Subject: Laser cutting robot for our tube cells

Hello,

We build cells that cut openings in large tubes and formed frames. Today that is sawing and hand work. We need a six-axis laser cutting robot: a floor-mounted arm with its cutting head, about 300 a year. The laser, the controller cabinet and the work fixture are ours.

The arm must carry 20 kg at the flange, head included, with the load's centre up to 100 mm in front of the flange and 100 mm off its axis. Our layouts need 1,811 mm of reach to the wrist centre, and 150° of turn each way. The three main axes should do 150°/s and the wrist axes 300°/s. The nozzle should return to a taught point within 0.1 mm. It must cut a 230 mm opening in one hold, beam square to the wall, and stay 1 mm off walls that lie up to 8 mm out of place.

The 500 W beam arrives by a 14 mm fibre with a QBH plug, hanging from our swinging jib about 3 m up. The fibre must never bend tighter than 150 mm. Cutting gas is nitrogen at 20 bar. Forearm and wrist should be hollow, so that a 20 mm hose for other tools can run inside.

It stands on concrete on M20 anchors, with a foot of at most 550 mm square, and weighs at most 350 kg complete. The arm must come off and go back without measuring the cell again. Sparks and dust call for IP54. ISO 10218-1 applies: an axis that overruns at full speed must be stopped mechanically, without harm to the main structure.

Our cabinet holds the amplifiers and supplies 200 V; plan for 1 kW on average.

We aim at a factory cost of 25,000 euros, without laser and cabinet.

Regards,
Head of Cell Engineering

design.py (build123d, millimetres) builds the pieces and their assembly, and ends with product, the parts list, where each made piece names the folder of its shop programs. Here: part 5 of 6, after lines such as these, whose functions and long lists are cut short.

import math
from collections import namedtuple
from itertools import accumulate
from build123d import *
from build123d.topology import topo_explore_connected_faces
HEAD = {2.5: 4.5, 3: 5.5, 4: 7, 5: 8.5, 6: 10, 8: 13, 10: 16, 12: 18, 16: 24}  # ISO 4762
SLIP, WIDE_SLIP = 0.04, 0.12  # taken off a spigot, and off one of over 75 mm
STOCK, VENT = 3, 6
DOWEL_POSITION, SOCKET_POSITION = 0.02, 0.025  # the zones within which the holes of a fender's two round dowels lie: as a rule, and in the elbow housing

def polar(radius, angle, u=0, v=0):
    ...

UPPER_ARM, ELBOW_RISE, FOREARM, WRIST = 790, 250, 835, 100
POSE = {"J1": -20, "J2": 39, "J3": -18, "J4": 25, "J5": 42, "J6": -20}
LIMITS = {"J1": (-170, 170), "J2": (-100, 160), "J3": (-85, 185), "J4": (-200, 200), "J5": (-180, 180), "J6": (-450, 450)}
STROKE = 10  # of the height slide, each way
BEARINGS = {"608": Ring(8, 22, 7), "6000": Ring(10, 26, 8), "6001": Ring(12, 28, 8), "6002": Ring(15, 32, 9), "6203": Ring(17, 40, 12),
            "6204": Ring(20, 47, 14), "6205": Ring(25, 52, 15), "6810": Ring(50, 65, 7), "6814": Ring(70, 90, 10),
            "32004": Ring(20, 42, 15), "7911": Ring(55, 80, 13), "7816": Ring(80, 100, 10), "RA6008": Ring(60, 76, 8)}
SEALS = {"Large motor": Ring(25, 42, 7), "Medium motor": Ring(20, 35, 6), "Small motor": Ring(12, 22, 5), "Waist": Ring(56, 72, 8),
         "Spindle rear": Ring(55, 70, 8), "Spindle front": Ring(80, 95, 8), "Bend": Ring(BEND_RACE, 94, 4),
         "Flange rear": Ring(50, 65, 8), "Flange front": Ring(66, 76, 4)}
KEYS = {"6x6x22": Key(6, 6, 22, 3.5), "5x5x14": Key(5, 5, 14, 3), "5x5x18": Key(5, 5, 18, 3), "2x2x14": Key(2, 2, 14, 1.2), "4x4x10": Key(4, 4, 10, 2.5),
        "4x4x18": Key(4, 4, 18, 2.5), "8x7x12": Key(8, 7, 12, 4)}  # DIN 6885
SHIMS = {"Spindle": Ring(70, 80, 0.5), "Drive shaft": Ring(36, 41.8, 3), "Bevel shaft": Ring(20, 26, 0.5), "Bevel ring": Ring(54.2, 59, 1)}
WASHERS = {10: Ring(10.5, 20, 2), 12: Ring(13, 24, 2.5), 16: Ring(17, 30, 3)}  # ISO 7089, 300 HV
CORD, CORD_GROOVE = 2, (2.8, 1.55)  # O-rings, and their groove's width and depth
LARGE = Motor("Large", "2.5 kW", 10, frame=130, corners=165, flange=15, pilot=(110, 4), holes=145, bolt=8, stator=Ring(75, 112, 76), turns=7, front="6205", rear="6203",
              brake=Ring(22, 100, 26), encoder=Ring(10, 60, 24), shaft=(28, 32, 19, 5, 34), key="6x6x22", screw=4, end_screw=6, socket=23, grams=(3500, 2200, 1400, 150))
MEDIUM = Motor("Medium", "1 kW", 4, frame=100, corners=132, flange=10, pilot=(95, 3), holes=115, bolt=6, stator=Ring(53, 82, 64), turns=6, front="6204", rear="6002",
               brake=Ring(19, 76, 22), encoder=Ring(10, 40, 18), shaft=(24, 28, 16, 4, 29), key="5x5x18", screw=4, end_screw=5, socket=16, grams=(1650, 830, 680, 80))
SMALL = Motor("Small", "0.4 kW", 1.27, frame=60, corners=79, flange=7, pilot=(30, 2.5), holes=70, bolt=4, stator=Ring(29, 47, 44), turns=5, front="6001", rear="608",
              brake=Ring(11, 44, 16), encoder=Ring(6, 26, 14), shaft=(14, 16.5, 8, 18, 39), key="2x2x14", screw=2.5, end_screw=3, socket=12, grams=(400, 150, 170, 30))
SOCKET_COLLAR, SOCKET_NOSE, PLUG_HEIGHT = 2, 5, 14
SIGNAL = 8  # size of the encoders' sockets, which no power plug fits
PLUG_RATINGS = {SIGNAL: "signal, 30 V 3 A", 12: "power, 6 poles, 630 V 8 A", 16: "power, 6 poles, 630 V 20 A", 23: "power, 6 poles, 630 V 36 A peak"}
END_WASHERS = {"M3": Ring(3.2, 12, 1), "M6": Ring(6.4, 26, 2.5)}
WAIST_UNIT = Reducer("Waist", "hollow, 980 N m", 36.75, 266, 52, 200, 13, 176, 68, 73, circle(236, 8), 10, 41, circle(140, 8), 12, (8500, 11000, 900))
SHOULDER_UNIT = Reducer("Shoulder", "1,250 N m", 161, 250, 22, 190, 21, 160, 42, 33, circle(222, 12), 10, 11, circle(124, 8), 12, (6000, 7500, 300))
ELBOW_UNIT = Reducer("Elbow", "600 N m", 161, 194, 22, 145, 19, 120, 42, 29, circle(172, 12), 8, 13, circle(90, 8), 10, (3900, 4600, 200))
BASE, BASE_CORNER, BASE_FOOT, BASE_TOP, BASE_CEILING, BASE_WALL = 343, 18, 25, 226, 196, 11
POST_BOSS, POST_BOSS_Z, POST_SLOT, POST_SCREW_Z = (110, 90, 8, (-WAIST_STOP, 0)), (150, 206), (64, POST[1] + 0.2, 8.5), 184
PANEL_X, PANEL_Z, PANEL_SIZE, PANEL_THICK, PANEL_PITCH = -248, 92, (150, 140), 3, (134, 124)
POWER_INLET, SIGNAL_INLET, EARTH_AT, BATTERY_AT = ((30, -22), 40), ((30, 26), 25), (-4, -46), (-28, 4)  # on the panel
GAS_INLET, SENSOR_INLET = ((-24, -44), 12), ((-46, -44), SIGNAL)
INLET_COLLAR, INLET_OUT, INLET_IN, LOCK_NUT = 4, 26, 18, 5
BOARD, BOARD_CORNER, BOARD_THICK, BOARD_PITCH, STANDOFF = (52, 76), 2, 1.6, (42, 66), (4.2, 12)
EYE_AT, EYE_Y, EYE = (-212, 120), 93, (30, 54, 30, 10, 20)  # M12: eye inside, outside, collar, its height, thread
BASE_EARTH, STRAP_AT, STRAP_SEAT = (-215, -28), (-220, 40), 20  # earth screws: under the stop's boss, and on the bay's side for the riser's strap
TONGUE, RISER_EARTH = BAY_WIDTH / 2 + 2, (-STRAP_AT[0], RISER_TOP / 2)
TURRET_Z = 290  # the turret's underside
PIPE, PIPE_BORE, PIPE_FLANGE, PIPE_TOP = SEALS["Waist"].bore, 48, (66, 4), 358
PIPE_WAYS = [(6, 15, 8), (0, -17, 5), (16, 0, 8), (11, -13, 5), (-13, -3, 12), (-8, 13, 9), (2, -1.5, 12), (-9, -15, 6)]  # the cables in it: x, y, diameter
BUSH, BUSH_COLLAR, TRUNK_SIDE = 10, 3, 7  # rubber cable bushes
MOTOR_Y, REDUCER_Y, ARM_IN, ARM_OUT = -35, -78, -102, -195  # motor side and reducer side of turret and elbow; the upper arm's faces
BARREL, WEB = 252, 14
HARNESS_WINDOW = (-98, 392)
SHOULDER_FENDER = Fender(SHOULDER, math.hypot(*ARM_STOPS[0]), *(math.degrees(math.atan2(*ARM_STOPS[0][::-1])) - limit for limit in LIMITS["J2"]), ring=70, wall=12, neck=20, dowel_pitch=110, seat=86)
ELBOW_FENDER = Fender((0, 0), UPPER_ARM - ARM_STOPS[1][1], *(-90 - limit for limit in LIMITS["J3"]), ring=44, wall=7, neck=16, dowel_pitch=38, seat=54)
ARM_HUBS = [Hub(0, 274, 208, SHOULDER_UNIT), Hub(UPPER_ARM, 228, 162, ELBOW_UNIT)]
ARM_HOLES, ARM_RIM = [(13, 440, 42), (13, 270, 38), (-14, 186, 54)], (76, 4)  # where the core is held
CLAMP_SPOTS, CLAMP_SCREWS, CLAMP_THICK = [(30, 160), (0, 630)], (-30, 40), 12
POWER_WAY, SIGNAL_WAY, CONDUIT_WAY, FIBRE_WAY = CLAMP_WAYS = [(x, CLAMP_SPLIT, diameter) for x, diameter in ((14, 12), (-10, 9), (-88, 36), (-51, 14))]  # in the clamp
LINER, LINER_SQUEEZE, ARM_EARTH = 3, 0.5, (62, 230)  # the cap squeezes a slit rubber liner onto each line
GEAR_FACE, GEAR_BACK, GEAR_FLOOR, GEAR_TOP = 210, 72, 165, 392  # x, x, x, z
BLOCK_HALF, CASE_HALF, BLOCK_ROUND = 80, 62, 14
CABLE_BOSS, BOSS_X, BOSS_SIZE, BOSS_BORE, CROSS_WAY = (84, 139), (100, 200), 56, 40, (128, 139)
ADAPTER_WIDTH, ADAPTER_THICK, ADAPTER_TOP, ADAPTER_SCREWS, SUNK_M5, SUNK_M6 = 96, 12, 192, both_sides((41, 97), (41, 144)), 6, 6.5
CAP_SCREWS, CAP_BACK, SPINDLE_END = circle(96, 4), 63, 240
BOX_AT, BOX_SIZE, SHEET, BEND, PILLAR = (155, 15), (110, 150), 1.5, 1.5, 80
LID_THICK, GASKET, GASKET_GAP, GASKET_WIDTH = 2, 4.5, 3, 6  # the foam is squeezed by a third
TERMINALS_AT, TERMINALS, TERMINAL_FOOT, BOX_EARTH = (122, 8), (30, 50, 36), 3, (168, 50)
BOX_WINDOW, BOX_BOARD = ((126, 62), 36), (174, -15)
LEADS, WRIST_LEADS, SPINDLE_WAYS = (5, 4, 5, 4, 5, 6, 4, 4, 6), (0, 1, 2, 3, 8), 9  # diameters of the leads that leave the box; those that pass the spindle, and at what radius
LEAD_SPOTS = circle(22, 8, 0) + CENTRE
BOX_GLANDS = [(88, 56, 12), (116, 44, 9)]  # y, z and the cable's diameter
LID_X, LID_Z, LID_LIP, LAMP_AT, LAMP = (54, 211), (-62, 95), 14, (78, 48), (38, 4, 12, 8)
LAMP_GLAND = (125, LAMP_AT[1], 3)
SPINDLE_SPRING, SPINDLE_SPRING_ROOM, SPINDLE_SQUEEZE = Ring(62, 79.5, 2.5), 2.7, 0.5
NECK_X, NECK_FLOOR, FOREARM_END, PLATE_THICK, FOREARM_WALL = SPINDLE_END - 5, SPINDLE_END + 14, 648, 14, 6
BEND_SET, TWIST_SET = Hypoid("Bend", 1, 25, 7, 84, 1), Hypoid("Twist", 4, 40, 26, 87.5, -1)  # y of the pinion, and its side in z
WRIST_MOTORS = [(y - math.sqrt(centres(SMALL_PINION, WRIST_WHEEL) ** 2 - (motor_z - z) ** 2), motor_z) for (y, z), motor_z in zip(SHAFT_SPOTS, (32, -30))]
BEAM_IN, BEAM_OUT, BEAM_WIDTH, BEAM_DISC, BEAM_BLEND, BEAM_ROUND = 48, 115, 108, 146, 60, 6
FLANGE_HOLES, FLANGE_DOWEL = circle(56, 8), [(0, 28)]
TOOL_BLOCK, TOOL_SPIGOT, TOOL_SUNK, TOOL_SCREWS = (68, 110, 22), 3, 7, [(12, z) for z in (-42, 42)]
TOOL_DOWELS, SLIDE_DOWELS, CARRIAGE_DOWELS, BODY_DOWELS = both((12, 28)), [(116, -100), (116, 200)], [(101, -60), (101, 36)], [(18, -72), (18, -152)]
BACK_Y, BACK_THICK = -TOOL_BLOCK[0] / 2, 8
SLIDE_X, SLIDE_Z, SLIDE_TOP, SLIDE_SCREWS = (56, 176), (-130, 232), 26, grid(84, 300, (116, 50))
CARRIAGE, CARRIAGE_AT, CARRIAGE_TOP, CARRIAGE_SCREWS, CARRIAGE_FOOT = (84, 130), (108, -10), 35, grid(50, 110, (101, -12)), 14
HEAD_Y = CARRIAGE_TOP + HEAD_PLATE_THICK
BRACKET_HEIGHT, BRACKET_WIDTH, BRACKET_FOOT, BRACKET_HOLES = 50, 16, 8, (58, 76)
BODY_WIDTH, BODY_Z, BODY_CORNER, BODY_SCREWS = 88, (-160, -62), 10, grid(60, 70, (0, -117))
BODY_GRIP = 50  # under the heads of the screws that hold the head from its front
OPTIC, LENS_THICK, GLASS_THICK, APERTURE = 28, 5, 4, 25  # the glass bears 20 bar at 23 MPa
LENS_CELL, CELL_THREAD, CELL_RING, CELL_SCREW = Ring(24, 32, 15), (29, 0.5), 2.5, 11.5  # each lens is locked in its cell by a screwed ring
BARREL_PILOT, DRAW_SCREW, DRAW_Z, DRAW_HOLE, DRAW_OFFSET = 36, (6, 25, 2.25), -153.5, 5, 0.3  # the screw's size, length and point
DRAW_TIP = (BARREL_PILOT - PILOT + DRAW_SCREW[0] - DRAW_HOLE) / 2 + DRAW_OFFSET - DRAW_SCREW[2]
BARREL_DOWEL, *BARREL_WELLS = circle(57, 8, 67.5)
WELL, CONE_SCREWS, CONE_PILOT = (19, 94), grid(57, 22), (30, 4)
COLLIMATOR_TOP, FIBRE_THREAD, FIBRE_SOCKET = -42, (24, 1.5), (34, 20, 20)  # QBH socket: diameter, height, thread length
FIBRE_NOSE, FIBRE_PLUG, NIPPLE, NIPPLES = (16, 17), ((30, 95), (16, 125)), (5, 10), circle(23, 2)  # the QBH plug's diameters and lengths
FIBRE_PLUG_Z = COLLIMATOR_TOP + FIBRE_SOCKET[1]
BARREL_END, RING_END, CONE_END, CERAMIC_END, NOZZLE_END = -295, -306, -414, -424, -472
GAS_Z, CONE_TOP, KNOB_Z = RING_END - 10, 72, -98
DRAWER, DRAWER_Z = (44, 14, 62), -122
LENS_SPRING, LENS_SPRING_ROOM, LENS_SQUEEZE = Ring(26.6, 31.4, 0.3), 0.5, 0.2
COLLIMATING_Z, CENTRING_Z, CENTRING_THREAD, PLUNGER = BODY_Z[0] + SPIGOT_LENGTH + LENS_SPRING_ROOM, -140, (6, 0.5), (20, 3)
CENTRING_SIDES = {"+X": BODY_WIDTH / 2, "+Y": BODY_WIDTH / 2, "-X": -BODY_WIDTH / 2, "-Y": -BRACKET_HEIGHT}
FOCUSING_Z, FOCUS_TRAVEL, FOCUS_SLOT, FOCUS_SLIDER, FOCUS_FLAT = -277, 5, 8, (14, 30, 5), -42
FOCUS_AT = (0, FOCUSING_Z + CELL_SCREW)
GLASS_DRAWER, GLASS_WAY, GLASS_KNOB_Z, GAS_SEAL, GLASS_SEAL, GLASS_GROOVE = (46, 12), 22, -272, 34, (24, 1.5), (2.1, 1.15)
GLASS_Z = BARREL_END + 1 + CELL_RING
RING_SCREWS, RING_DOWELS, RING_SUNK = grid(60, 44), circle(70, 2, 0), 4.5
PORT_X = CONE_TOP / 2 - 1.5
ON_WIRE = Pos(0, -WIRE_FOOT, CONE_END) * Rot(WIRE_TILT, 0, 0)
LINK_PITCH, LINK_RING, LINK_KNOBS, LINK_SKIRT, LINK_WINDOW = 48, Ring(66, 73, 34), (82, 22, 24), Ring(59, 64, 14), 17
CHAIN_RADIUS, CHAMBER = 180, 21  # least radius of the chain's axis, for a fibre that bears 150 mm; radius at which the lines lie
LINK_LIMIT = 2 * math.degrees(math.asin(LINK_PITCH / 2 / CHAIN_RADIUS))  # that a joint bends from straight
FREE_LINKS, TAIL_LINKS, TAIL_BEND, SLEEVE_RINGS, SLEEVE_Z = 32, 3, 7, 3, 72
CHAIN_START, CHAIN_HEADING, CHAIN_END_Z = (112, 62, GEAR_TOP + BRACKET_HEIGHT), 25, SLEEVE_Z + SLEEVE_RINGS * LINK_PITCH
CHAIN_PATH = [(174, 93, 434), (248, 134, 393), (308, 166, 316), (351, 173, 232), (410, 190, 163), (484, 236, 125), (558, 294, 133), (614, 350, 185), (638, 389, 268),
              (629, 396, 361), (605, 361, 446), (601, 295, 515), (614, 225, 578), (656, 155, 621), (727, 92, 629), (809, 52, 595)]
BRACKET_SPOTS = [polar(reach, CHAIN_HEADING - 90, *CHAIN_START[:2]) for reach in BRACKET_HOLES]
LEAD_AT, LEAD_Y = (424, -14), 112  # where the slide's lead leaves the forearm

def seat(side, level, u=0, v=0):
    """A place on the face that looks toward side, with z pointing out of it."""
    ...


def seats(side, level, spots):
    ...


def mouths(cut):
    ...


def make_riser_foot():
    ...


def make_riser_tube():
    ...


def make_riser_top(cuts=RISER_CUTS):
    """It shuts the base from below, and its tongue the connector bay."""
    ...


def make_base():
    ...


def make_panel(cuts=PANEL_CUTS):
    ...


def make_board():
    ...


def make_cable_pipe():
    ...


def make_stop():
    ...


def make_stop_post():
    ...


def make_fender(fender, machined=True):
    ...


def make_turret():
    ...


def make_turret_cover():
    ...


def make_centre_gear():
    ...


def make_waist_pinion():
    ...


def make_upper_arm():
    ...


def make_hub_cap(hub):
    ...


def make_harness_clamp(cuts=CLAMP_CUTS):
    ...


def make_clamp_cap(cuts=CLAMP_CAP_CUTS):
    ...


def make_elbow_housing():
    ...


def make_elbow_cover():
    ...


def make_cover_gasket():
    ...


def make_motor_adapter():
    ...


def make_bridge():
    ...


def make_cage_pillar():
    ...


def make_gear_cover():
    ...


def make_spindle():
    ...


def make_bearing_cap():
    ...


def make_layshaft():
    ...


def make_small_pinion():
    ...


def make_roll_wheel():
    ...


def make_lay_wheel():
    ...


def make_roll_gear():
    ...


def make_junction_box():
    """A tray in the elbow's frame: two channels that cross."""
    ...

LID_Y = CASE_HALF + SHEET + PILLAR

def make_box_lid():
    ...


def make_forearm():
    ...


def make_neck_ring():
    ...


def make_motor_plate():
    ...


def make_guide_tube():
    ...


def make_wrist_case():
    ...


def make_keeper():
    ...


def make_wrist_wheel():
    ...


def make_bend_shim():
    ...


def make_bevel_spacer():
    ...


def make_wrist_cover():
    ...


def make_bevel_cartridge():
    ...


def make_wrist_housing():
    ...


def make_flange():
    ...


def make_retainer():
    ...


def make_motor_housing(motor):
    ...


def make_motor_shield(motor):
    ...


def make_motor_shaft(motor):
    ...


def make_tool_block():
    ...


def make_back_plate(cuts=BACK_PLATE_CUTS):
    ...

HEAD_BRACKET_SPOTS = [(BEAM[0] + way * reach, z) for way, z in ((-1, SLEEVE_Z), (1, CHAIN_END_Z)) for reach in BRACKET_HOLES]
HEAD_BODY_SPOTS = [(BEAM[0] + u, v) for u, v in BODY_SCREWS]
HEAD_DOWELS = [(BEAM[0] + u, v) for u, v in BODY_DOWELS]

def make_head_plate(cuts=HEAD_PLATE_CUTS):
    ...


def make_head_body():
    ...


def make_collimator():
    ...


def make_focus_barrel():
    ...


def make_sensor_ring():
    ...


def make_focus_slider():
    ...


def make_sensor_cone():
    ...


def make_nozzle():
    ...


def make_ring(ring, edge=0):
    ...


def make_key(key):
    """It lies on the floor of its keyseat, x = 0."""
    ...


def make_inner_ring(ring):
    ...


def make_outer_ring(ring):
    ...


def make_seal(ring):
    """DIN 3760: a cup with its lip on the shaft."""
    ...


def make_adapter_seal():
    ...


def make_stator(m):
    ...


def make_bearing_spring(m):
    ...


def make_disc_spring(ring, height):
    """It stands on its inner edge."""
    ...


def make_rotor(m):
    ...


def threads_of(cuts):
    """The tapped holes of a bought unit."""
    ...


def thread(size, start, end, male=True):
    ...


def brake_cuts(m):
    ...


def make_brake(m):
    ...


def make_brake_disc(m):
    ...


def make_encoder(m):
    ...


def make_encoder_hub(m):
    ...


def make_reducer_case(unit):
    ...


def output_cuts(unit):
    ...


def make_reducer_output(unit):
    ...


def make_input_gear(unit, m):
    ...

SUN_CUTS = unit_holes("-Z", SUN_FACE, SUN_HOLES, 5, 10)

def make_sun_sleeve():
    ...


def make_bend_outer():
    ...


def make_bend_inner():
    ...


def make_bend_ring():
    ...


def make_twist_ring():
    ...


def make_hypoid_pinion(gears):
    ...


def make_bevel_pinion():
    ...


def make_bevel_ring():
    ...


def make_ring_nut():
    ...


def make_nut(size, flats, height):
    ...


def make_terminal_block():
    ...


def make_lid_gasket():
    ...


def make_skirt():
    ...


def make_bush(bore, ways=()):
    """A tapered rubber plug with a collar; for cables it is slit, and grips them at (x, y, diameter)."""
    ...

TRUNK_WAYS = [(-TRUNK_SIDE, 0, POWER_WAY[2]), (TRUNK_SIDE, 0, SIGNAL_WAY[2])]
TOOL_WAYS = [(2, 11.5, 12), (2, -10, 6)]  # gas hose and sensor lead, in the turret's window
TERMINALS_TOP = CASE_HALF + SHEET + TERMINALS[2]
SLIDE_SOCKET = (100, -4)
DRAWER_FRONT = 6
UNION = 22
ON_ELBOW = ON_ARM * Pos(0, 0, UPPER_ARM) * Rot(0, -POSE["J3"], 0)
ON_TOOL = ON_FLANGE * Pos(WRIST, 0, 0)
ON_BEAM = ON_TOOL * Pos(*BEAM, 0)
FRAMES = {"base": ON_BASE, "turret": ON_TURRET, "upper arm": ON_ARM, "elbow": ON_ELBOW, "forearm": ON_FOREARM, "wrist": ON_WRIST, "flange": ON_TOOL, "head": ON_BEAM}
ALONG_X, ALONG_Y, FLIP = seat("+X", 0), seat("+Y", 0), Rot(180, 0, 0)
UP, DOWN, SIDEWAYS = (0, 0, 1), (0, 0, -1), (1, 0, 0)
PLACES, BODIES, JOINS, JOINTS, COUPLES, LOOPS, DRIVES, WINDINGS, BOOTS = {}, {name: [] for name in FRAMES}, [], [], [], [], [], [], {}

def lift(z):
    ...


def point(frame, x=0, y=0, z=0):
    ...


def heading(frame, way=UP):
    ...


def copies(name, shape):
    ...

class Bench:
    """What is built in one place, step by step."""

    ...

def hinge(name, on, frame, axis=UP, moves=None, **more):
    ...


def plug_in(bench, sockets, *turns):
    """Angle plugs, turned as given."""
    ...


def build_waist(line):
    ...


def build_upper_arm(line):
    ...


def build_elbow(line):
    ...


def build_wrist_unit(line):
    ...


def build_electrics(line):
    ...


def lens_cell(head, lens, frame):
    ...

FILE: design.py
def build_head(line):
    face = ON_TOOL * ALONG_X
    line.each("Dowel 4x10", [face * place for place in seats("+Z", -5, FLANGE_DOWEL)], "flange", press="Flange-1")
    block = line.put("Tool block", face, "flange")
    line.screws(4, 20, face, "+Z", TOOL_BLOCK[2] - TOOL_SUNK, FLANGE_HOLES, "flange")
    line.dowels(ON_TOOL, "-Y", BACK_Y, TOOL_DOWELS, "flange", block)
    line.put("Back plate", ON_TOOL * seat("-Y", BACK_Y), "flange")
    line.screws(8, 20, ON_TOOL, "-Y", BACK_Y - BACK_THICK, TOOL_SCREWS, "flange")
    unit = Bench("height slide")
    slide = unit.set([("Height slide", ON_TOOL, "flange"), ("Height slide carriage", ON_TOOL, "head")], UP, 0)
    unit.dowels(ON_TOOL, "-Y", BACK_Y, SLIDE_DOWELS, "flange", slide[0])
    line.take(unit, ON_TOOL, (0, 1, 0), 100)
    line.screws(8, 20, ON_TOOL, "-Y", BACK_Y - BACK_THICK, SLIDE_SCREWS, "flange")
    plug_in(line, [("slide", slide[0], SIGNAL, ON_TOOL * Pos(*SLIDE_SOCKET, SLIDE_Z[1]), "flange")])
    JOINTS.append({"name": "standoff", "type": "slide", "on": "flange", "moves": "head", "at": point(ON_TOOL, CARRIAGE_AT[0], SLIDE_TOP, CARRIAGE_AT[1]), "axis": heading(ON_TOOL), "range": [-STROKE, STROKE]})
    DRIVES.append({"joint": "standoff", "by": slide, "rated": 200, "peak": 400, "speed": 100, "brake": True})
    head = Bench("cutting head")
    head.put("Head body", ON_BEAM, "head")
    head.put("Collimator", ON_BEAM, "head")
    head.put("Fibre socket", ON_BEAM * lift(COLLIMATOR_TOP), "head")
    lens_cell(head, "Collimating lens", ON_BEAM * lift(COLLIMATING_Z) * Rot(0, 0, 45))
    head.put("Lens spring", ON_BEAM * lift(COLLIMATING_Z - LENS_SPRING_ROOM), "head", DOWN)
    lower = Bench("focus barrel")
    barrel = lower.put("Focus barrel", ON_BEAM, "head")
    lens_cell(lower, "Focusing lens", ON_BEAM * lift(FOCUSING_Z))
    lower.put("Focus slider", ON_BEAM * seat("-X", FOCUS_FLAT, *FOCUS_AT), "head")
    lower.screws(4, 35, ON_BEAM, "-X", FOCUS_FLAT - FOCUS_SLIDER[2], [FOCUS_AT], "head")
    lower.dowels(ON_BEAM, "+Z", BODY_Z[0], [BARREL_DOWEL], "head", barrel, (4, 10))
    lower.dowels(ON_BEAM, "-Z", BARREL_END, RING_DOWELS, "head", barrel, (4, 10))
    lower.put("Sensor ring", ON_BEAM, "head", DOWN)
    lower.screws(4, 16, ON_BEAM, "-Z", RING_END + RING_SUNK, RING_SCREWS, "head")
    for piece, z in ((f"O-ring {GAS_SEAL}x{CORD}", RING_END + CORD_GROOVE[1] / 2), ("Sensor cone", 0), ("Insulator", 0), ("Nozzle", 0)):
        lower.put(piece, ON_BEAM * lift(z), "head", DOWN)
    lower.each("Screw M5x60", [ON_BEAM * place for place in seats("+Z", BODY_Z[0] - WELL[1], CONE_SCREWS)], "head", travel=170)
    head.take(lower, ON_BEAM, DOWN, 40)
    for side, way in (("+Y", 1), ("-Y", -1)):
        head.put("Draw screw", ON_BEAM * seat(side, way * (DRAW_TIP + DRAW_SCREW[1]), 0, DRAW_Z), "head", travel=40)
    for side, level in CENTRING_SIDES.items():
        head.put("Centring screw" if level > 0 else "Spring plunger", ON_BEAM * seat(side, math.copysign((LENS_CELL.outside - SLIP) / 2, level), 0, CENTRING_Z), "head", travel=40)
    drawer = Bench("lower drawer")
    for piece, z in (("Lower drawer", 0), ("O-ring 24x1.5", GLASS_Z + GLASS_THICK + GLASS_GROOVE[1] / 2), ("Cover glass", GLASS_Z), ("Lens ring", GLASS_Z - CELL_RING), ("Drawer seal", 0)):
        drawer.put(piece, ON_BEAM * lift(z), "head", DOWN, 20)
    head.take(drawer, ON_BEAM, (0, -1, 0), 75)
    head.put("Thumb screw", ON_BEAM * seat("-Y", -BODY_WIDTH / 2 - DRAWER_FRONT, 0, GLASS_KNOB_Z), "head")
    union, sensor = ON_BEAM * seat("+X", PORT_X, 0, GAS_Z), ON_BEAM * seat("-Y", -PORT_X, 0, GAS_Z)
    head.put("Gas union", union, "head")
    BOOTS["gas"] = "head", union * lift(UNION)
    plug_in(head, [("sensor", head.put("Sensor socket", sensor, "head"), SIGNAL, sensor * lift(SOCKET_COLLAR), "head")])
    drawer = Bench("cover glass drawer")
    drawer.put("Drawer", ON_BEAM, "head")
    drawer.put("Cover glass", ON_BEAM * lift(DRAWER_Z + DRAWER[1] / 2 - GLASS_THICK - 0.5), "head")
    head.take(drawer, ON_BEAM, (0, 1, 0), 70)
    head.put("Thumb screw", ON_BEAM * seat("+Y", BODY_WIDTH / 2 + DRAWER_FRONT, 0, KNOB_Z), "head")
    line.dowels(ON_TOOL, "+Y", CARRIAGE_TOP, CARRIAGE_DOWELS, "head", slide[1])
    plate = line.put("Head plate", ON_TOOL * seat("-Y", HEAD_Y), "head", DOWN)
    line.screws(6, 16, ON_TOOL, "+Y", HEAD_Y - SUNK_M6, CARRIAGE_SCREWS, "head")
    line.dowels(ON_TOOL, "+Y", HEAD_Y, HEAD_DOWELS, "head", plate)
    line.take(head, ON_TOOL, (0, 1, 0), 100)
    line.screws(5, 60, ON_TOOL, "+Y", HEAD_Y + BODY_GRIP, HEAD_BODY_SPOTS, "head")


def chain_places():
    """A place for each link, one pitch apart from bracket to bracket."""
    half = Vector(*polar(LINK_PITCH / 2, CHAIN_HEADING))
    start = [Vector(CHAIN_START) + half * k for k in (-1, 1)]
    end = [(ON_ELBOW.inverse() * ON_BEAM * lift(CHAIN_END_Z + k * LINK_PITCH / 2)).position for k in (1, -1)]
    path = Edge.make_spline([start[1], *CHAIN_PATH, end[0]])
    spans = [path @ ((k + 1) / FREE_LINKS) - path @ (k / FREE_LINKS) for k in range(FREE_LINKS)]
    for _ in range(40):
        short = (end[0] - sum(spans, start[1])) / FREE_LINKS
        spans = [(span + short).normalized() * LINK_PITCH for span in spans]
    pivots = [start[0], *accumulate(spans, initial=start[1]), end[1]]
    for k in range(TAIL_LINKS):
        reach, fall = polar(LINK_PITCH, k * TAIL_BEND)
        pivots.insert(0, pivots[0] - Vector(*polar(reach, CHAIN_HEADING), fall))
    places, side = [], Vector(*polar(1, CHAIN_HEADING + 90))
    for a, b in zip(pivots, pivots[1:]):
        along = (b - a).normalized()
        side = along.cross(side).cross(along).normalized()
        places.append(ON_ELBOW * Plane(a, x_dir=side, z_dir=along).location)
    return places


def build_chain(line):
    places = chain_places()
    bodies = ["elbow"] * (TAIL_LINKS + 1) + [f"link {k}" for k in range(1, len(places) - TAIL_LINKS)]
    first = line.put("Chain bracket", ON_ELBOW * Pos(*CHAIN_START) * Rot(0, 0, CHAIN_HEADING - 90) * Rot(90, 0, 0), "elbow", (0, 1, 0))
    line.screws(6, 16, ON_ELBOW, "+Z", GEAR_TOP + BRACKET_FOOT, BRACKET_SPOTS, "elbow")
    line.put("Fibre plug", ON_BEAM * lift(FIBRE_PLUG_Z), "head", travel=30, press="Fibre socket-1")
    clip = line.put("Chain bracket", ON_BEAM * lift(SLEEVE_Z) * Rot(0, 180, 0), "head", DOWN)
    line.put("Chain sleeve", ON_BEAM * lift(SLEEVE_Z + LINK_PITCH / 2) * FLIP, "head", DOWN, clamp=clip)
    line.put("Chain swivel", ON_BEAM * lift(CHAIN_END_Z), "head", (0, 1, 0))
    line.screws(6, 16, ON_TOOL, "+Y", HEAD_Y + BRACKET_FOOT, HEAD_BRACKET_SPOTS, "head")
    parts, pins = [("Chain link", places[0], "elbow")], []
    for k, (before, after, on, body) in enumerate(zip(places, places[1:], bodies, bodies[1:]), 1 - TAIL_LINKS):
        pin = Vector(heading(before, SIDEWAYS))
        place, cross = Plane(after.position, x_dir=pin, z_dir=pin.cross(Vector(heading(after, (0, 1, 0))))).location, f"cross {k}" if k > 0 else "elbow"
        parts += [("Chain cross", place, cross), ("Chain link", after, body)]
        x, y, z = heading(before.inverse() * after)
        pins += [(on, cross, place, SIDEWAYS, math.atan2(-y, z)), (cross, body, place, (0, 1, 0), math.asin(x))] * (k > 0)
    for on, body, place, axis, bent in pins:  # the range is the limit each way from straight, less what the joint is bent in the pose
        hinge(body, on, place, axis, range=[limit - math.degrees(bent) for limit in (-LINK_LIMIT, LINK_LIMIT)], limp=True)
    for end in (-1, 1):  # the swivel bears at both ends of its band
        LOOPS.append({"between": [bodies[-1], "head"], "at": point(ON_BEAM, 0, 0, CHAIN_END_Z + end * BRACKET_WIDTH / 2), "axis": heading(ON_BEAM)})
    links = line.set(parts, UP, 0, in_place="threaded")[::2]
    JOINS.append([links[TAIL_LINKS], first, "clamp"])
    return list(zip(bodies, places))


def build():
    names = list(FRAMES)
    for k, (axis, way) in enumerate(zip(POSE, (UP, (0, 1, 0), (0, -1, 0), SIDEWAYS, (0, -1, 0), SIDEWAYS))):
        at = {"J1": (0, 0, TURRET_Z), "J2": (0, ARM_IN, 0), "J3": (0, ARM_IN, 0), "J4": (GEAR_FACE, 0, 0), "J5": (0, BEAM_IN, 0)}.get(axis, (0, 0, 0))
        hinge(axis, names[k], FRAMES[names[k + 1]] * Pos(*at), way, names[k + 1], range=[limit - POSE[axis] for limit in LIMITS[axis]])
    line = Bench()
    for stage in (build_waist, build_upper_arm, build_elbow, build_wrist_unit, build_electrics, build_head):
        stage(line)
    return line.steps, build_chain(line)


# ================================================================ cables
BOARD_TOP, TERMINALS_SIDE = CASE_HALF + STANDOFF[1] + 4, TERMINALS_AT[0] + TERMINALS[0] / 2
BRAKE_PLUGS = [(1, 31), (-9, 15), (9, 15), (-9, -1), (9, -1)]  # x and z from the board's middle
FIBRE, HOSE = "#e8cf4a plastic", "#8f8a88 plastic"
# Gas hose and sensor lead come up through the waist, and go round the shoulder beside the trunks into the conduit, whose mouth the lower clamp holds.
# The fibre's sleeve, with its two water tubes, hangs to the upper clamp from a spring balancer of 1 m stroke. Its jib belongs to the cell: it swings freely
# about J1 above the robot's reach, and is longer than the clamp's circle, so it follows the turret and keeps the fibre outboard of the upper arm
JIB_HEIGHT, JIB_TIP = 2900, polar(1200, 233)
FIBRE_LOOP = {"turret": [(-595, -800, 1440), (-412, -690, 1164), (-258, -600, 1031), (-74, -533, 941), (92, -473, 920)], "upper arm": [(-177, -385, 382), (-81, -266, 487), (-58, -234, 547)]}
# The conduit is slit: the fibre enters it above the clamp, and hose and lead leave it just before its end, which lies in line with the fibre's chamber
FIBRE_ENTRY, CONDUIT_ARCH, CONDUIT_OFFSET = (-95, -271, 880), [(-159, -237, 201), (-164, -158, 300), (-123, -55, 383)], 14
HOSE_EXIT, SENSOR_EXIT, EXIT_Z = 280, 165, 36  # degrees round the beam, and the height, at which these lines leave the chain's sleeve
# The slide's lead bows out over the far side of the forearm: 930 mm of it, for holds that the wrist draws up to 750 mm apart
SLIDE_LOOP = {"forearm": [(450, 177, -8), (489, 172, 49), (535, 89, 148)], "flange": [(-71, -155, 351), (49, -175, 394), (101, -106, 412), (102, -15, 378)]}


def way(body, *points):
    """Points on a link; three more numbers give the direction there."""
    return [[body, point(FRAMES[body], *p[:3]), heading(FRAMES[body], p[3:]) if p[3:] else None] for p in points]


def into(lead):
    body, place = BOOTS[lead]
    return [[body, list(place.position), heading(place, DOWN)]]


def cable(diameter, *legs, finish="black rubber"):
    through = [list(stop) for leg in legs for stop in leg]
    for before, stop, after in zip(through[:1] + through, through, through[1:] + through[-1:]):
        ways = [Vector(b[1]) - Vector(a[1]) for a, b in ((before, stop), (stop, after))]
        stop[2] = stop[2] or list(sum((v.normalized() for v in ways if v.length), Vector()).normalized())
    return {"d": diameter, "finish": finish, "through": through}


def up_the_pipe(inlet, y, z, k, length=INLET_IN, by=()):
    ((u, v), _), (x_in_pipe, y_in_pipe, _) = inlet, PIPE_WAYS[k]
    start = (PANEL_X - PANEL_THICK + length, y - u, PANEL_Z + v + z)
    return way("base", (*start, 1, 0, 0), *(by or [(x_in_pipe - 64, y_in_pipe, start[2], 1, 0, 0)]), (x_in_pipe, y_in_pipe, BASE_CEILING - 2, *UP)) + way("turret", (*polar(
        math.hypot(x_in_pipe, y_in_pipe), math.degrees(math.atan2(y_in_pipe, x_in_pipe)) - POSE["J1"]), PIPE_TOP + 2, *UP))


def up_the_arm(clamp_way):
    return way("upper arm", *((x + clamp_way[0], ARM_OUT - clamp_way[1], z + side * CLAMP_THICK, *UP) for x, z in CLAMP_SPOTS for side in (-1, 1)))


def trunk(clamp_way, gland, side, end):
    """From the turret, round the shoulder, up the arm and through the elbow into the junction box; side keeps two trunks apart."""
    (x, z), wall = HARNESS_WINDOW, BOX_AT[0] + BOX_SIZE[0] / 2
    return (way("turret", (-14, 4 + side, 450, *UP), (-58, 16 + side, 498, -1, 0.3, 0), (x + side, 24 + side, 452, *DOWN), (x + side, MOTOR_Y, z, 0, -1, 0), (x + side, MOTOR_Y - WEB - BUSH_COLLAR, z, 0, -1, 0),
                (x + side, -102, 368), (x + 8 + side, -150, 344),
                (-60 + side, -215 + side, 356), (-5, -255 + side, 420))
            + way("upper arm", (20 - side, -250 + side, -20)) + up_the_arm(clamp_way) + way("upper arm", (10 - side, -235, 770))
            + way("elbow", (85 + side, -235, 95), (CROSS_WAY[0] + side, -150, CROSS_WAY[1], 0, 1, 0), (CROSS_WAY[0] + side, 44, CROSS_WAY[1] - side, 0, 1, 0), (167, CABLE_BOSS[0], CABLE_BOSS[1] - side, 1, 0, 0),
                  (BOSS_X[1] + 4, CABLE_BOSS[0], CABLE_BOSS[1] - side, 1, 0, 0), (242, 88 + side / 2, 144 - 1.5 * side, 1, 0, 0), (288 - 1.5 * side, gland[0] - 6 - side, 98 - side, *DOWN),
                  (wall + 30, *gland[:2], -1, 0, 0), (wall - 2, *gland[:2], -1, 0, 0), end))


def to_conduit(window_way, rise, fall):
    """From the waist through the turret's window and round the shoulder; rise and fall: where the line does so under the cover."""
    (u, v, _), (x, z) = window_way, HARNESS_WINDOW
    return (way("turret", (*rise, 465, *UP), ((rise[0] + fall[0]) / 2, (rise[1] + fall[1]) / 2, 520 - v / 2), (*fall, 447, *DOWN), (x + u, MOTOR_Y, z + v, 0, -1, 0),
                (x + u, MOTOR_Y - WEB - BUSH_COLLAR, z + v, 0, -1, 0), (x + u, -102 - v / 2, 368 + v), (x + 8 + u, -150, 344 + 1.2 * v), (-70 - v / 2, -230 + v / 2, 354 + 1.5 * v), (-20 - v, -278, 420 + v))
            + way("upper arm", (-24 - v, -266, -20)) + up_the_arm((CONDUIT_WAY[0] - v / 2, CONDUIT_WAY[1]))[:1])


def out_of_box(k):
    """The k-th lead from the terminal block through the box's floor."""
    x, z = (a + b for a, b in zip(LEAD_SPOTS[k], BOX_WINDOW[0]))
    u, v = (a - b for a, b in zip(TERMINALS_AT, BOX_WINDOW[0]))
    return way("elbow", (x + u, TERMINALS_TOP, z + v, 0, 1, 0), (x + u / 2, TERMINALS_TOP + 24, z + v / 2, *UP), (x, TERMINALS_TOP - 2, z, 0, -1, 0), (x, CASE_HALF, z, 0, -1, 0), (x - 22, 40, z + 2, -1, 0, 0.15))


def service_loop(k, z):
    """One turn in the forearm, so that the wrist unit comes out far enough to be unplugged."""
    turns = [(362 + 6 * k + 14 * n, *polar(42, 90 * n - 90, 25), 0.2, *polar(1, 90 * n)) for n in range(6 if z > 0 else 5)]
    return way("forearm", (332 + 6 * k, -10, -16), *turns)


def through_the_spindle(k):
    y, z = polar(SPINDLE_WAYS, 72 * WRIST_LEADS.index(k))
    return (out_of_box(k) + way("elbow", (68 + z / 2, 38 + y / 2, 104), (36 + z / 2, 18 + y, 165), (20 - z, y + 4, 212, *UP), (CAP_BACK - 2, y, ELBOW_RISE + z, 1, 0, 0))
            + way("forearm", (SPINDLE_END, y, z, 1, 0, 0), (NECK_FLOOR + 20, y, z, 1, 0, 0)))


def past_the_plug(angle):
    """From the chain's last link through the sleeve."""
    return way("head", (*polar(CHAMBER + 1, angle), EXIT_Z, *DOWN))


def into_the_plug(in_chain):
    """From the chain's last link onto the plug's axis, in two equal arcs."""
    x, y, z = (ON_BEAM.inverse() * Pos(*in_chain[-1][1])).position
    run = z - FIBRE_PLUG_Z - FIBRE_PLUG[1][1]
    return way("head", (x / 2, y / 2, z - run / 2, -x, -y, (CHAMBER ** 2 - run ** 2) / (2 * run)), (0, 0, z - run, *DOWN))


def cables(links):
    fibre, gas, sensor = ([[body, point(place, *polar(CHAMBER, angle), LINK_PITCH / 2), heading(place)] for body, place in links] for angle in (0, 120, 240))
    tail = lambda reach, offset: [["elbow", point(links[0][1], offset, 0, -reach), heading(links[0][1])]]
    inside = PANEL_X - PANEL_THICK
    return [
        cable(8, up_the_pipe(POWER_INLET, 8, 4, 0), way("turret", (0, 12, 483, *UP)), into("J1 power")),
        cable(5, up_the_pipe(SIGNAL_INLET, -5, -4, 1), way("turret", (4, -14, 488, *UP), (0, 40, 542, 0, 1, 0)), into("J1 signal")),
        cable(8, up_the_pipe(POWER_INLET, 2, -9, 2), way("turret", (30, 8, 415), (66, 28, 436), (86, 76, 438), (95, 122, 462)), into("J2 power")),
        cable(5, up_the_pipe(SIGNAL_INLET, 3, -7, 3), way("turret", (34, -8, 402), (78, 20, 416), (98, 94, 418), (108, 146, 456), (135, 152, 500)), into("J2 signal")),
        cable(POWER_WAY[2], up_the_pipe(POWER_INLET, -6, 4, 4), trunk(POWER_WAY, BOX_GLANDS[0], -TRUNK_SIDE, (TERMINALS_SIDE, 90, 25, -1, 0, 0))),
        cable(SIGNAL_WAY[2], up_the_pipe(SIGNAL_INLET, 2, 4, 5), trunk(SIGNAL_WAY, BOX_GLANDS[1], TRUNK_SIDE, (TERMINALS_SIDE, 94, 12, -1, 0, 0))),
        cable(6, out_of_box(5), way("elbow", (40, 42, 58), (-6, 52, 64), (-24, 82, 62), (-27, 106, 40)), into("J3 power")),
        cable(4, out_of_box(6), way("elbow", (62, 42, 48), (42, 62, 46), (34, 102, 42), (25, 122, 27)), into("J3 signal")),
        cable(5, out_of_box(4), way("elbow", (60, 46, 70), (24, 52, 72, -1, 0, 0), (7, 36, 73, 0, -1, 0), (24, 20, 74, 1, 0, 0)), into("J4 power")),
        cable(4, out_of_box(7), way("elbow", (60, 36, 64), (12, 30, 64, -1, -0.2, 0), (-6, 10, 68, 0, -1, 0), (14, -8, 73, 1, 0, 0)), into("J4 signal")),
        *(cable(diameter, through_the_spindle(k), service_loop(k, z), into(f"{axis} {kind}"))
          for k, (axis, z, kind, diameter) in enumerate((axis, z, *lead) for axis, (_, z) in zip(("J5", "J6"), WRIST_MOTORS) for lead in (("power", 5), ("signal", 4)))),
        cable(6, through_the_spindle(8), way("forearm", (380, 30, -8), (LEAD_AT[0], LEAD_Y - 20, LEAD_AT[1], 0, 1, 0), (LEAD_AT[0], LEAD_Y + 10, LEAD_AT[1], 0, 1, 0)),
              *(way(body, *points) for body, points in SLIDE_LOOP.items()), into("slide")),
        *(cable(3, lead) for lead in WINDINGS),
        *(cable(2.5, way("elbow", (BOX_BOARD[0] + u, BOARD_TOP, BOX_BOARD[1] + v, 0, 1, 0), (BOX_BOARD[0] + u - 12, 89, BOX_BOARD[1] + v - 1), (TERMINALS_SIDE, 89, 4 - 4 * k, -1, 0, 0)))
          for k, (u, v) in enumerate(BRAKE_PLUGS)),
        cable(3, way("elbow", (TERMINALS_SIDE, 72, 29, 1, 0, 0), (BOX_EARTH[0], CASE_HALF + SHEET + 3, BOX_EARTH[1] - HEAD[5] / 2, *UP)), finish="green and yellow rubber"),
        cable(3, way("elbow", (BOX_BOARD[0] + 9, BOARD_TOP, BOX_BOARD[1] - 20, 0, 1, 0), (160, 130, 0), *((BOX_AT[0] - BOX_SIZE[0] / 2 + x, *LAMP_GLAND[:2], -1, 0, 0) for x in (12, -2)),
                     (LAMP_AT[0], LID_Y + LID_THICK - LAMP[3], LAMP_AT[1], 0, 1, 0))),
        cable(1.2, way("head", (0, 6 - PORT_X, GAS_Z, 0, 1, 0)), way("head", *((*point(ON_WIRE, 0, 0, z), *heading(ON_WIRE, DOWN)) for z in (GAS_Z - CONE_END - 4.5, 0))), finish="white plastic"),
        cable(3, way("base", (inside, -BATTERY_AT[0], PANEL_Z + BATTERY_AT[1]), (inside + STANDOFF[1], -BATTERY_AT[0], PANEL_Z + BATTERY_AT[1])), finish="red rubber"),
        cable(3, way("base", (inside + STANDOFF[1] + 4, 20, 120, 1, 0, 0), (inside + 40, -2, 121, 0, -1, 0), (inside + INLET_IN, -23, 122, -1, 0, 0)), finish="red rubber"),
        cable(3, way("base", (PANEL_X + 5, -EARTH_AT[0], PANEL_Z + EARTH_AT[1], 1, 0, 0), (inside + 36, -18, 53, 0, -1, 0.4), (inside + INLET_IN, -37, 62, -1, 0, 0)), finish="green and yellow rubber"),
        cable(4, way("base", (inside + INLET_IN, -42, 78, 1, 0, 0), (-186, -44, 116, *UP), (BASE_EARTH[0] + HEAD[5] / 2, BASE_EARTH[1], POST_BOSS_Z[0] - 3, -1, 0, 0)), finish="green and yellow rubber"),
        cable(4, way("base", (STRAP_AT[0], -EYE_Y - 4, STRAP_AT[1] - HEAD[5] / 2, 0, -0.6, -1), (STRAP_AT[0], -TONGUE - 3, HEAD[5] / 2 - RISER_EARTH[1], *DOWN)), finish="green and yellow rubber"),
        cable(3, way("upper arm", (CLAMP_SPOTS[0][0] + POWER_WAY[0], ARM_OUT - POWER_WAY[1], CLAMP_SPOTS[0][1] + CLAMP_THICK, *UP), (ARM_EARTH[0], ARM_OUT - 3, ARM_EARTH[1] - HEAD[5] / 2, *UP)),
              finish="green and yellow rubber"),
        cable(12, up_the_pipe(GAS_INLET, 0, 0, 6, by=[(-90, 32, 48, 1, 0, 0)]), to_conduit(TOOL_WAYS[0], (0, -3), (-95, 8)), finish=HOSE),
        cable(6, up_the_pipe(SENSOR_INLET, 0, 0, 7, 6, [(-170, 44, 34), (-80, -20, 40)]), to_conduit(TOOL_WAYS[1], (-8, -18), (-106, 32))),
        cable(FIBRE_WAY[2], way("base", (0, 0, JIB_HEIGHT)), way("turret", (*(0.8 * v for v in JIB_TIP), JIB_HEIGHT, *JIB_TIP, 0), (*JIB_TIP, JIB_HEIGHT - 240, *DOWN)),
              *(way(body, *points) for body, points in FIBRE_LOOP.items()), up_the_arm(FIBRE_WAY)[2:], way("upper arm", FIBRE_ENTRY), finish=FIBRE),
        cable(CONDUIT_WAY[2], up_the_arm(CONDUIT_WAY), way("upper arm", FIBRE_ENTRY), way("elbow", *CONDUIT_ARCH), tail(3, CONDUIT_OFFSET)),
        cable(FIBRE_WAY[2], tail(30, CHAMBER), fibre, into_the_plug(fibre), finish=FIBRE),
        *(cable(4, fibre[-1:], way("head", (*spot, FIBRE_PLUG_Z + FIBRE_PLUG[0][1] + NIPPLE[1], *DOWN)), finish="blue plastic") for spot in NIPPLES),
        cable(12, tail(50, CONDUIT_OFFSET / 2), gas, past_the_plug(HOSE_EXIT), way("head", (56, -4, -44), (84, 6, -150), (104, 0, -268, *DOWN)), into("gas"), finish=HOSE),
        cable(6, tail(50, CONDUIT_OFFSET / 2), sensor, past_the_plug(SENSOR_EXIT), way("head", (-8, -28, -6), (44, -34, -52), (66, -24, -150), (58, -58, -270), (26, -84, -312)), into("sensor")),
    ]


# ================================================================ materials and the parts list
YELLOW, GREY, BLACK, DARK, CLEAR_ANODISED = "#f2d21e paint", "#45433e paint", "#1e1f20 paint", "#26262a anodised aluminium", "#9a9a98 anodised aluminium"
MILD, SHAFT_STEEL, GEAR_STEEL, ALLOY, CASTING = "mild steel S235", "steel C45", "case-hardening steel 16MnCr5", "aluminium 6061-T6", "aluminium A356"
PLASTIC, RUBBER = ("black plastic", "PA6"), ("black rubber", "rubber NBR")


def made(name, material, finish, **more):
    return {name: {"folder": name.lower().replace(" ", "_"), "material": material, "finish": finish, **more}}


def close_dowels(cuts, name="dowels", zone=DOWEL_POSITION):
    """The drawing's bands for a piece's pair of round dowel holes."""
    return {"features": [{"at": point(place, z=-2), "position": zone} for cut in cuts if cut.name == name for place in mouths(cut)]}


def bought(name, grams=None, finish="steel", material="steel", **more):
    return {"bought": name, **({"grams": grams, "finish": finish, "material": material} if grams else {}), **more}

def catalogue():
    """The bought pieces that come in families."""
    pieces = {}
    for m in (LARGE, MEDIUM, SMALL):
        motor, brake = f"frameless AC servo motor {m.rating} 200 V, {m.torque} N m, 5000 rpm", f"spring-applied brake 24 V, {m.brake.outside} mm, {1.3 * m.torque:.1f} N m"
        encoder = f"absolute encoder {m.encoder.outside} mm, 5 V, battery-backed"
        pieces |= {f"{m.name} stator": bought(motor, m.grams[0], "copper"), f"{m.name} rotor": bought(motor, m.grams[1], "nickel"),
                   f"{m.name} brake": bought(brake, 0.85 * m.grams[2], "blackened steel", threads=threads_of(brake_cuts(m))), f"{m.name} brake disc": bought(brake, 0.15 * m.grams[2]),
                   f"{m.name} encoder": bought(encoder, m.grams[3], "#c0281e plastic", "PBT-GF30"), f"{m.name} encoder hub": bought(encoder, round(0.7 * m.encoder.bore)),
                   f"{m.name} bearing spring": bought(f"disc spring for ball bearing {m.rear}", round(0.00115 * BEARINGS[m.rear].outside ** 2, 1), "blackened steel", "spring steel", flexible=True),
                   f"Socket M{m.socket}": bought(f"keyed socket M{m.socket}x1, {PLUG_RATINGS[m.socket]}", round(m.socket ** 2 / 15), "nickel", "brass", threads=[thread((m.socket, 1), 0, -6)])}
    pieces |= {f"Angle plug M{size}": bought(f"keyed push-pull plug M{size}, angled, {PLUG_RATINGS[size]}", size, *PLASTIC) for size in (SIGNAL, MEDIUM.socket, LARGE.socket)}
    for unit in (WAIST_UNIT, SHOULDER_UNIT, ELBOW_UNIT):
        name = f"cycloidal reducer {unit.ratio}:1, {unit.rating}, with main bearings and oil seal"
        pieces |= {f"{unit.name} reducer case": bought(name, unit.grams[0], "blackened steel"), f"{unit.name} reducer output": bought(name, unit.grams[1], threads=threads_of(output_cuts(unit)))}
        pieces |= {"Waist sun sleeve": bought(name, unit.grams[2], threads=threads_of(SUN_CUTS))} if unit is WAIST_UNIT else {f"{unit.name} input gear": bought(name, unit.grams[2])}
    for code, ring in BEARINGS.items():
        kind = {"6810": "ball", "6814": "ball", "32004": "taper roller", "RA6008": "crossed-roller"}.get(code, "angular-contact ball" * code.startswith("7"))
        grams = 0.002 * ring.width * (ring.outside ** 2 - ring.bore ** 2)
        entry = bought(f"{kind} bearing {code}, {ring.bore} x {ring.outside} x {ring.width}", round(grams)) if kind else bought(f"BEARING {code}")
        pieces |= {f"Bearing {code} outer": entry, f"Bearing {code} inner": entry}
    pieces |= {f"{name} seal": bought("radial shaft seal {} x {} x {}".format(*ring), round(ring.outside / 4), *RUBBER) for name, ring in SEALS.items()}
    pieces |= {f"Key {code}": bought(f"parallel key DIN 6885 A {code}", round(0.007 * math.prod(key[:3]), 1)) for code, key in KEYS.items()}
    pieces |= {f"End washer {code}": bought("washer {} x {} x {}".format(*ring), round(0.0055 * ring.width * ring.outside ** 2, 1)) for code, ring in END_WASHERS.items()}
    pieces |= {f"{name} shim": bought("shim ring {} x {} x {}".format(*ring), round(0.0062 * ring.width * (ring.outside ** 2 - ring.bore ** 2), 1)) for name, ring in SHIMS.items()}
    pieces |= {f"Core plug {size}": bought(f"rubber blanking plug {size} mm", round(size ** 2 / 400), "#3a1d14 rubber", "rubber NBR") for *_, size in ARM_HOLES}
    pieces |= {f"Clamp liner {size}": bought(f"slit rubber grommet for {size} mm cable", round(size / 3), *RUBBER) for *_, size in CLAMP_WAYS}
    standards = {"Screw": "ISO4762", "Earth screw": "ISO4762", "Button screw": "ISO7380", "Set screw": "ISO4026", "Dowel": "ISO2338", "O-ring": "ORING", "Washer": "ISO7089", "Nut": "ISO4032"}
    return pieces | {name: bought(f"{standards[kind]} {size}") for name in PLACES for kind, _, size in [name.rpartition(" ")] if kind in standards}


# The work cycle, J1 to J6 from the pose: clear of the fixture for loading, then round an oval of 260 mm on a tube, the beam square to its wall.
PARKED = (-50, -28, 10, -40, -30, -40)
OVAL = [(2.1, -3.6, -5.3, -0.3, 6, -4.4), (1.8, -9.8, -13.5, -2.3, 9.4, -4.9), (-1, -15.3, -19.3, -5, 7.6, -1.3), (-4.9, -16.3, -19.7, -8, 2.3, 5.2),
        (-6.9, -12.1, -14.8, -9.3, -2.9, 11.1), (-6, -5.7, -7.2, -7.1, -5.6, 11.8), (-3.2, -0.8, -0.9, -2.8, -4.7, 6.7), (0, 0, 0, 0, 0, 0)]

if __name__ == "__main__":
    order, links = build()
    assembly = Compound(children=[
        *copies("Riser foot", make_riser_foot()),  # Riser foot
        *copies("Riser tube", make_riser_tube()),  # Riser tube
        *copies("Riser top", make_riser_top()),  # Riser top
        *copies("Base", make_base()),  # Base
        *copies("Connector panel", make_panel()),  # Connector panel
        *copies("Battery board", make_board()),  # Battery board
        *copies("Cable pipe", make_cable_pipe()),  # Cable pipe
        *copies("Stop", make_stop()),  # Stop
        *copies("Stop post", make_stop_post()),  # Stop post
        *copies("Shoulder fender", make_fender(SHOULDER_FENDER)),  # Shoulder fender
        *copies("Elbow fender", make_fender(ELBOW_FENDER)),  # Elbow fender
        *copies("Turret", make_turret()),  # Turret
        *copies("Turret cover", make_turret_cover()),  # Turret cover
        *copies("Centre gear", make_centre_gear()),  # Centre gear
        *copies("Waist pinion", make_waist_pinion()),  # Waist pinion
        *copies("Upper arm", make_upper_arm()),  # Upper arm
        *copies("Shoulder cap", make_hub_cap(ARM_HUBS[0])),  # Shoulder cap
        *copies("Elbow cap", make_hub_cap(ARM_HUBS[1])),  # Elbow cap
        *copies("Harness clamp", make_harness_clamp()),  # Harness clamp
        *copies("Clamp cap", make_clamp_cap()),  # Clamp cap
        *copies("Elbow housing", make_elbow_housing()),  # Elbow housing
        *copies("Elbow cover", make_elbow_cover()),  # Elbow cover
        *copies("Cover gasket", make_cover_gasket()),  # Cover gasket
        *copies("Motor adapter", make_motor_adapter()),  # Motor adapter
        *copies("Cage pillar", make_cage_pillar()),  # Cage pillar
        *copies("Layshaft bridge", make_bridge()),  # Layshaft bridge
        *copies("Gear cover", make_gear_cover()),  # Gear cover
        *copies("Spindle", make_spindle()),  # Spindle
        *copies("Bearing cap", make_bearing_cap()),  # Bearing cap
        *copies("Layshaft", make_layshaft()),  # Layshaft
        *copies("Small pinion", make_small_pinion()),  # Small pinion
        *copies("Roll wheel", make_roll_wheel()),  # Roll wheel
        *copies("Lay wheel", make_lay_wheel()),  # Lay wheel
        *copies("Roll gear", make_roll_gear()),  # Roll gear
        *copies("Junction box", make_junction_box()),  # Junction box
        *copies("Box lid", make_box_lid()),  # Box lid
        *copies("Brake board", make_board()),  # Brake board
        *copies("Forearm", make_forearm()),  # Forearm
        *copies("Pressure ring", make_neck_ring()),  # Pressure ring
        *copies("Motor plate", make_motor_plate()),  # Motor plate
        *copies("Guide tube", make_guide_tube()),  # Guide tube
        *copies("Wrist case", make_wrist_case()),  # Wrist case
        *copies("Bearing keeper", make_keeper()),  # Bearing keeper
        *copies("Wrist wheel", make_wrist_wheel()),  # Wrist wheel
        *copies("Bend shim", make_bend_shim()),  # Bend shim
        *copies("Bevel spacer", make_bevel_spacer()),  # Bevel spacer
        *copies("Wrist cover", make_wrist_cover()),  # Wrist cover
        *copies("Bevel cartridge", make_bevel_cartridge()),  # Bevel cartridge
        *copies("Wrist housing", make_wrist_housing()),  # Wrist housing
        *copies("Flange", make_flange()),  # Flange
        *copies("Retainer", make_retainer()),  # Retainer
        *copies("Large motor housing", make_motor_housing(LARGE)),  # Large motor housing
        *copies("Large motor shield", make_motor_shield(LARGE)),  # Large motor shield
        *copies("Large motor shaft", make_motor_shaft(LARGE)),  # Large motor shaft
        *copies("Medium motor housing", make_motor_housing(MEDIUM)),  # Medium motor housing
        *copies("Medium motor shield", make_motor_shield(MEDIUM)),  # Medium motor shield
        *copies("Medium motor shaft", make_motor_shaft(MEDIUM)),  # Medium motor shaft
        *copies("Small motor housing", make_motor_housing(SMALL)),  # Small motor housing
        *copies("Small motor shield", make_motor_shield(SMALL)),  # Small motor shield
        *copies("Small motor shaft", make_motor_shaft(SMALL)),  # Small motor shaft
        *copies("Tool block", make_tool_block()),  # Tool block
        *copies("Back plate", make_back_plate()),  # Back plate
        *copies("Head plate", make_head_plate()),  # Head plate
        *copies("Head body", make_head_body()),  # Head body
        *copies("Collimator", make_collimator()),  # Collimator
        *copies("Focus barrel", make_focus_barrel()),  # Focus barrel
        *copies("Focus slider", make_focus_slider()),  # Focus slider
        *copies("Sensor ring", make_sensor_ring()),  # Sensor ring
        *copies("Sensor cone", make_sensor_cone()),  # Sensor cone
        *copies("Nozzle", make_nozzle()),  # Nozzle
        *copies("Large stator", make_stator(LARGE)),  # Large stator
        *copies("Large rotor", make_rotor(LARGE)),  # Large rotor
        *copies("Large brake", make_brake(LARGE)),  # Large brake
        *copies("Large brake disc", make_brake_disc(LARGE)),  # Large brake disc
        *copies("Large encoder", make_encoder(LARGE)),  # Large encoder
        *copies("Large encoder hub", make_encoder_hub(LARGE)),  # Large encoder hub
        *copies("Large bearing spring", make_bearing_spring(LARGE)),  # Large bearing spring
        *copies("Medium stator", make_stator(MEDIUM)),  # Medium stator
        *copies("Medium rotor", make_rotor(MEDIUM)),  # Medium rotor
        *copies("Medium brake", make_brake(MEDIUM)),  # Medium brake
        *copies("Medium brake disc", make_brake_disc(MEDIUM)),  # Medium brake disc
        *copies("Medium encoder", make_encoder(MEDIUM)),  # Medium encoder
        *copies("Medium encoder hub", make_encoder_hub(MEDIUM)),  # Medium encoder hub
        *copies("Medium bearing spring", make_bearing_spring(MEDIUM)),  # Medium bearing spring
        *copies("Small stator", make_stator(SMALL)),  # Small stator
        *copies("Small rotor", make_rotor(SMALL)),  # Small rotor
        *copies("Small brake", make_brake(SMALL)),  # Small brake
        *copies("Small brake disc", make_brake_disc(SMALL)),  # Small brake disc
        *copies("Small encoder", make_encoder(SMALL)),  # Small encoder
        *copies("Small encoder hub", make_encoder_hub(SMALL)),  # Small encoder hub
        *copies("Small bearing spring", make_bearing_spring(SMALL)),  # Small bearing spring
        *copies("Waist reducer case", make_reducer_case(WAIST_UNIT)),  # Waist reducer case
        *copies("Waist reducer output", make_reducer_output(WAIST_UNIT)),  # Waist reducer output
        *copies("Shoulder reducer case", make_reducer_case(SHOULDER_UNIT)),  # Shoulder reducer case
        *copies("Shoulder reducer output", make_reducer_output(SHOULDER_UNIT)),  # Shoulder reducer output
        *copies("Elbow reducer case", make_reducer_case(ELBOW_UNIT)),  # Elbow reducer case
        *copies("Elbow reducer output", make_reducer_output(ELBOW_UNIT)),  # Elbow reducer output
        *copies("Waist sun sleeve", make_sun_sleeve()),  # Waist sun sleeve
        *copies("Shoulder input gear", make_input_gear(SHOULDER_UNIT, LARGE)),  # Shoulder input gear
        *copies("Elbow input gear", make_input_gear(ELBOW_UNIT, MEDIUM)),  # Elbow input gear
        *copies("Bend bearing outer", make_bend_outer()),  # Bend bearing outer
        *copies("Bend bearing inner", make_bend_inner()),  # Bend bearing inner
        *copies("Bend hypoid ring", make_bend_ring()),  # Bend hypoid ring
        *copies("Bend hypoid pinion", make_hypoid_pinion(BEND_SET)),  # Bend hypoid pinion
        *copies("Twist hypoid ring", make_twist_ring()),  # Twist hypoid ring
        *copies("Twist hypoid pinion", make_hypoid_pinion(TWIST_SET)),  # Twist hypoid pinion
        *copies("Bevel pinion", make_bevel_pinion()),  # Bevel pinion
        *copies("Bevel ring", make_bevel_ring()),  # Bevel ring
        *copies("Ring nut", make_ring_nut()),  # Ring nut
        *copies("Bearing 608 outer", make_outer_ring(BEARINGS["608"])),  # Bearing 608 outer
        *copies("Bearing 608 inner", make_inner_ring(BEARINGS["608"])),  # Bearing 608 inner
        *copies("Bearing 6000 outer", make_outer_ring(BEARINGS["6000"])),  # Bearing 6000 outer
        *copies("Bearing 6000 inner", make_inner_ring(BEARINGS["6000"])),  # Bearing 6000 inner
        *copies("Bearing 6001 outer", make_outer_ring(BEARINGS["6001"])),  # Bearing 6001 outer
        *copies("Bearing 6001 inner", make_inner_ring(BEARINGS["6001"])),  # Bearing 6001 inner
        *copies("Bearing 6002 outer", make_outer_ring(BEARINGS["6002"])),  # Bearing 6002 outer
        *copies("Bearing 6002 inner", make_inner_ring(BEARINGS["6002"])),  # Bearing 6002 inner
        *copies("Bearing 6203 outer", make_outer_ring(BEARINGS["6203"])),  # Bearing 6203 outer
        *copies("Bearing 6203 inner", make_inner_ring(BEARINGS["6203"])),  # Bearing 6203 inner
        *copies("Bearing 6204 outer", make_outer_ring(BEARINGS["6204"])),  # Bearing 6204 outer
        *copies("Bearing 6204 inner", make_inner_ring(BEARINGS["6204"])),  # Bearing 6204 inner
        *copies("Bearing 6205 outer", make_outer_ring(BEARINGS["6205"])),  # Bearing 6205 outer
        *copies("Bearing 6205 inner", make_inner_ring(BEARINGS["6205"])),  # Bearing 6205 inner
        *copies("Bearing 6810 outer", make_outer_ring(BEARINGS["6810"])),  # Bearing 6810 outer
        *copies("Bearing 6810 inner", make_inner_ring(BEARINGS["6810"])),  # Bearing 6810 inner
        *copies("Bearing 6814 outer", make_outer_ring(BEARINGS["6814"])),  # Bearing 6814 outer
        *copies("Bearing 6814 inner", make_inner_ring(BEARINGS["6814"])),  # Bearing 6814 inner
        *copies("Bearing 32004 outer", make_outer_ring(BEARINGS["32004"])),  # Bearing 32004 outer
        *copies("Bearing 32004 inner", make_inner_ring(BEARINGS["32004"])),  # Bearing 32004 inner
        *copies("Bearing 7911 outer", make_outer_ring(BEARINGS["7911"])),  # Bearing 7911 outer
        *copies("Bearing 7911 inner", make_inner_ring(BEARINGS["7911"])),  # Bearing 7911 inner
        *copies("Bearing 7816 outer", make_outer_ring(BEARINGS["7816"])),  # Bearing 7816 outer
        *copies("Bearing 7816 inner", make_inner_ring(BEARINGS["7816"])),  # Bearing 7816 inner
        *copies("Bearing RA6008 outer", make_outer_ring(BEARINGS["RA6008"])),  # Bearing RA6008 outer
        *copies("Bearing RA6008 inner", make_inner_ring(BEARINGS["RA6008"])),  # Bearing RA6008 inner
        *copies("Large motor seal", make_seal(SEALS["Large motor"])),  # Large motor seal
        *copies("Medium motor seal", make_seal(SEALS["Medium motor"])),  # Medium motor seal
        *copies("Small motor seal", make_seal(SEALS["Small motor"])),  # Small motor seal
        *copies("Waist seal", make_seal(SEALS["Waist"])),  # Waist seal
        *copies("Spindle rear seal", make_seal(SEALS["Spindle rear"])),  # Spindle rear seal
        *copies("Spindle front seal", make_seal(SEALS["Spindle front"])),  # Spindle front seal
        *copies("Bend seal", make_seal(SEALS["Bend"])),  # Bend seal
        *copies("Flange rear seal", make_seal(SEALS["Flange rear"])),  # Flange rear seal
        *copies("Flange front seal", make_seal(SEALS["Flange front"])),  # Flange front seal
        *copies("Key 6x6x22", make_key(KEYS["6x6x22"])),  # Key 6x6x22
        *copies("Key 5x5x14", make_key(KEYS["5x5x14"])),  # Key 5x5x14
        *copies("Key 5x5x18", make_key(KEYS["5x5x18"])),  # Key 5x5x18
        *copies("Key 2x2x14", make_key(KEYS["2x2x14"])),  # Key 2x2x14
        *copies("Key 4x4x10", make_key(KEYS["4x4x10"])),  # Key 4x4x10
        *copies("Key 4x4x18", make_key(KEYS["4x4x18"])),  # Key 4x4x18
        *copies("Key 8x7x12", make_key(KEYS["8x7x12"])),  # Key 8x7x12
        *copies("End washer M3", make_ring(END_WASHERS["M3"])),  # End washer M3
        *copies("End washer M6", make_ring(END_WASHERS["M6"])),  # End washer M6
        *copies("Washer M10", make_ring(WASHERS[10])),  # Washer M10
        *copies("Washer M12", make_ring(WASHERS[12])),  # Washer M12
        *copies("Washer M16", make_ring(WASHERS[16])),  # Washer M16
        *copies("Spindle shim", make_ring(SHIMS["Spindle"])),  # Spindle shim
        *copies("Spindle spring", make_disc_spring(SPINDLE_SPRING, SPINDLE_SPRING_ROOM)),  # Spindle spring
        *copies("Adapter seal", make_adapter_seal()),  # Adapter seal
        *copies("Drive shaft shim", make_ring(SHIMS["Drive shaft"])),  # Drive shaft shim
        *copies("Bevel shaft shim", make_ring(SHIMS["Bevel shaft"])),  # Bevel shaft shim
        *copies("Bevel ring shim", make_ring(SHIMS["Bevel ring"])),  # Bevel ring shim
        *copies("Nut M3", make_nut(3, 5.5, 2.4)),  # Nut M3
        *copies("Nut M5", make_nut(5, 8, 4.7)),  # Nut M5
        *copies("Terminal block", make_terminal_block()),  # Terminal block
        *copies("Lid gasket", make_lid_gasket()),  # Lid gasket
        *copies("Deck skirt", make_skirt()),  # Deck skirt
        *copies("Vent plug", make_bush(VENT)),  # Vent plug
        *copies("Harness bush", make_bush(PIPE_BORE, [(x, -y, diameter) for x, y, diameter in PIPE_WAYS])),  # Harness bush
        *copies("Window bush", make_bush(BOSS_BORE, TRUNK_WAYS + TOOL_WAYS)),  # Window bush
        *copies("Trunk bush 40", make_bush(BOSS_BORE, TRUNK_WAYS)),  # Trunk bush 40
        *copies("Trunk bush 38", make_bush(BOSS_BORE - 2, TRUNK_WAYS)),  # Trunk bush 38
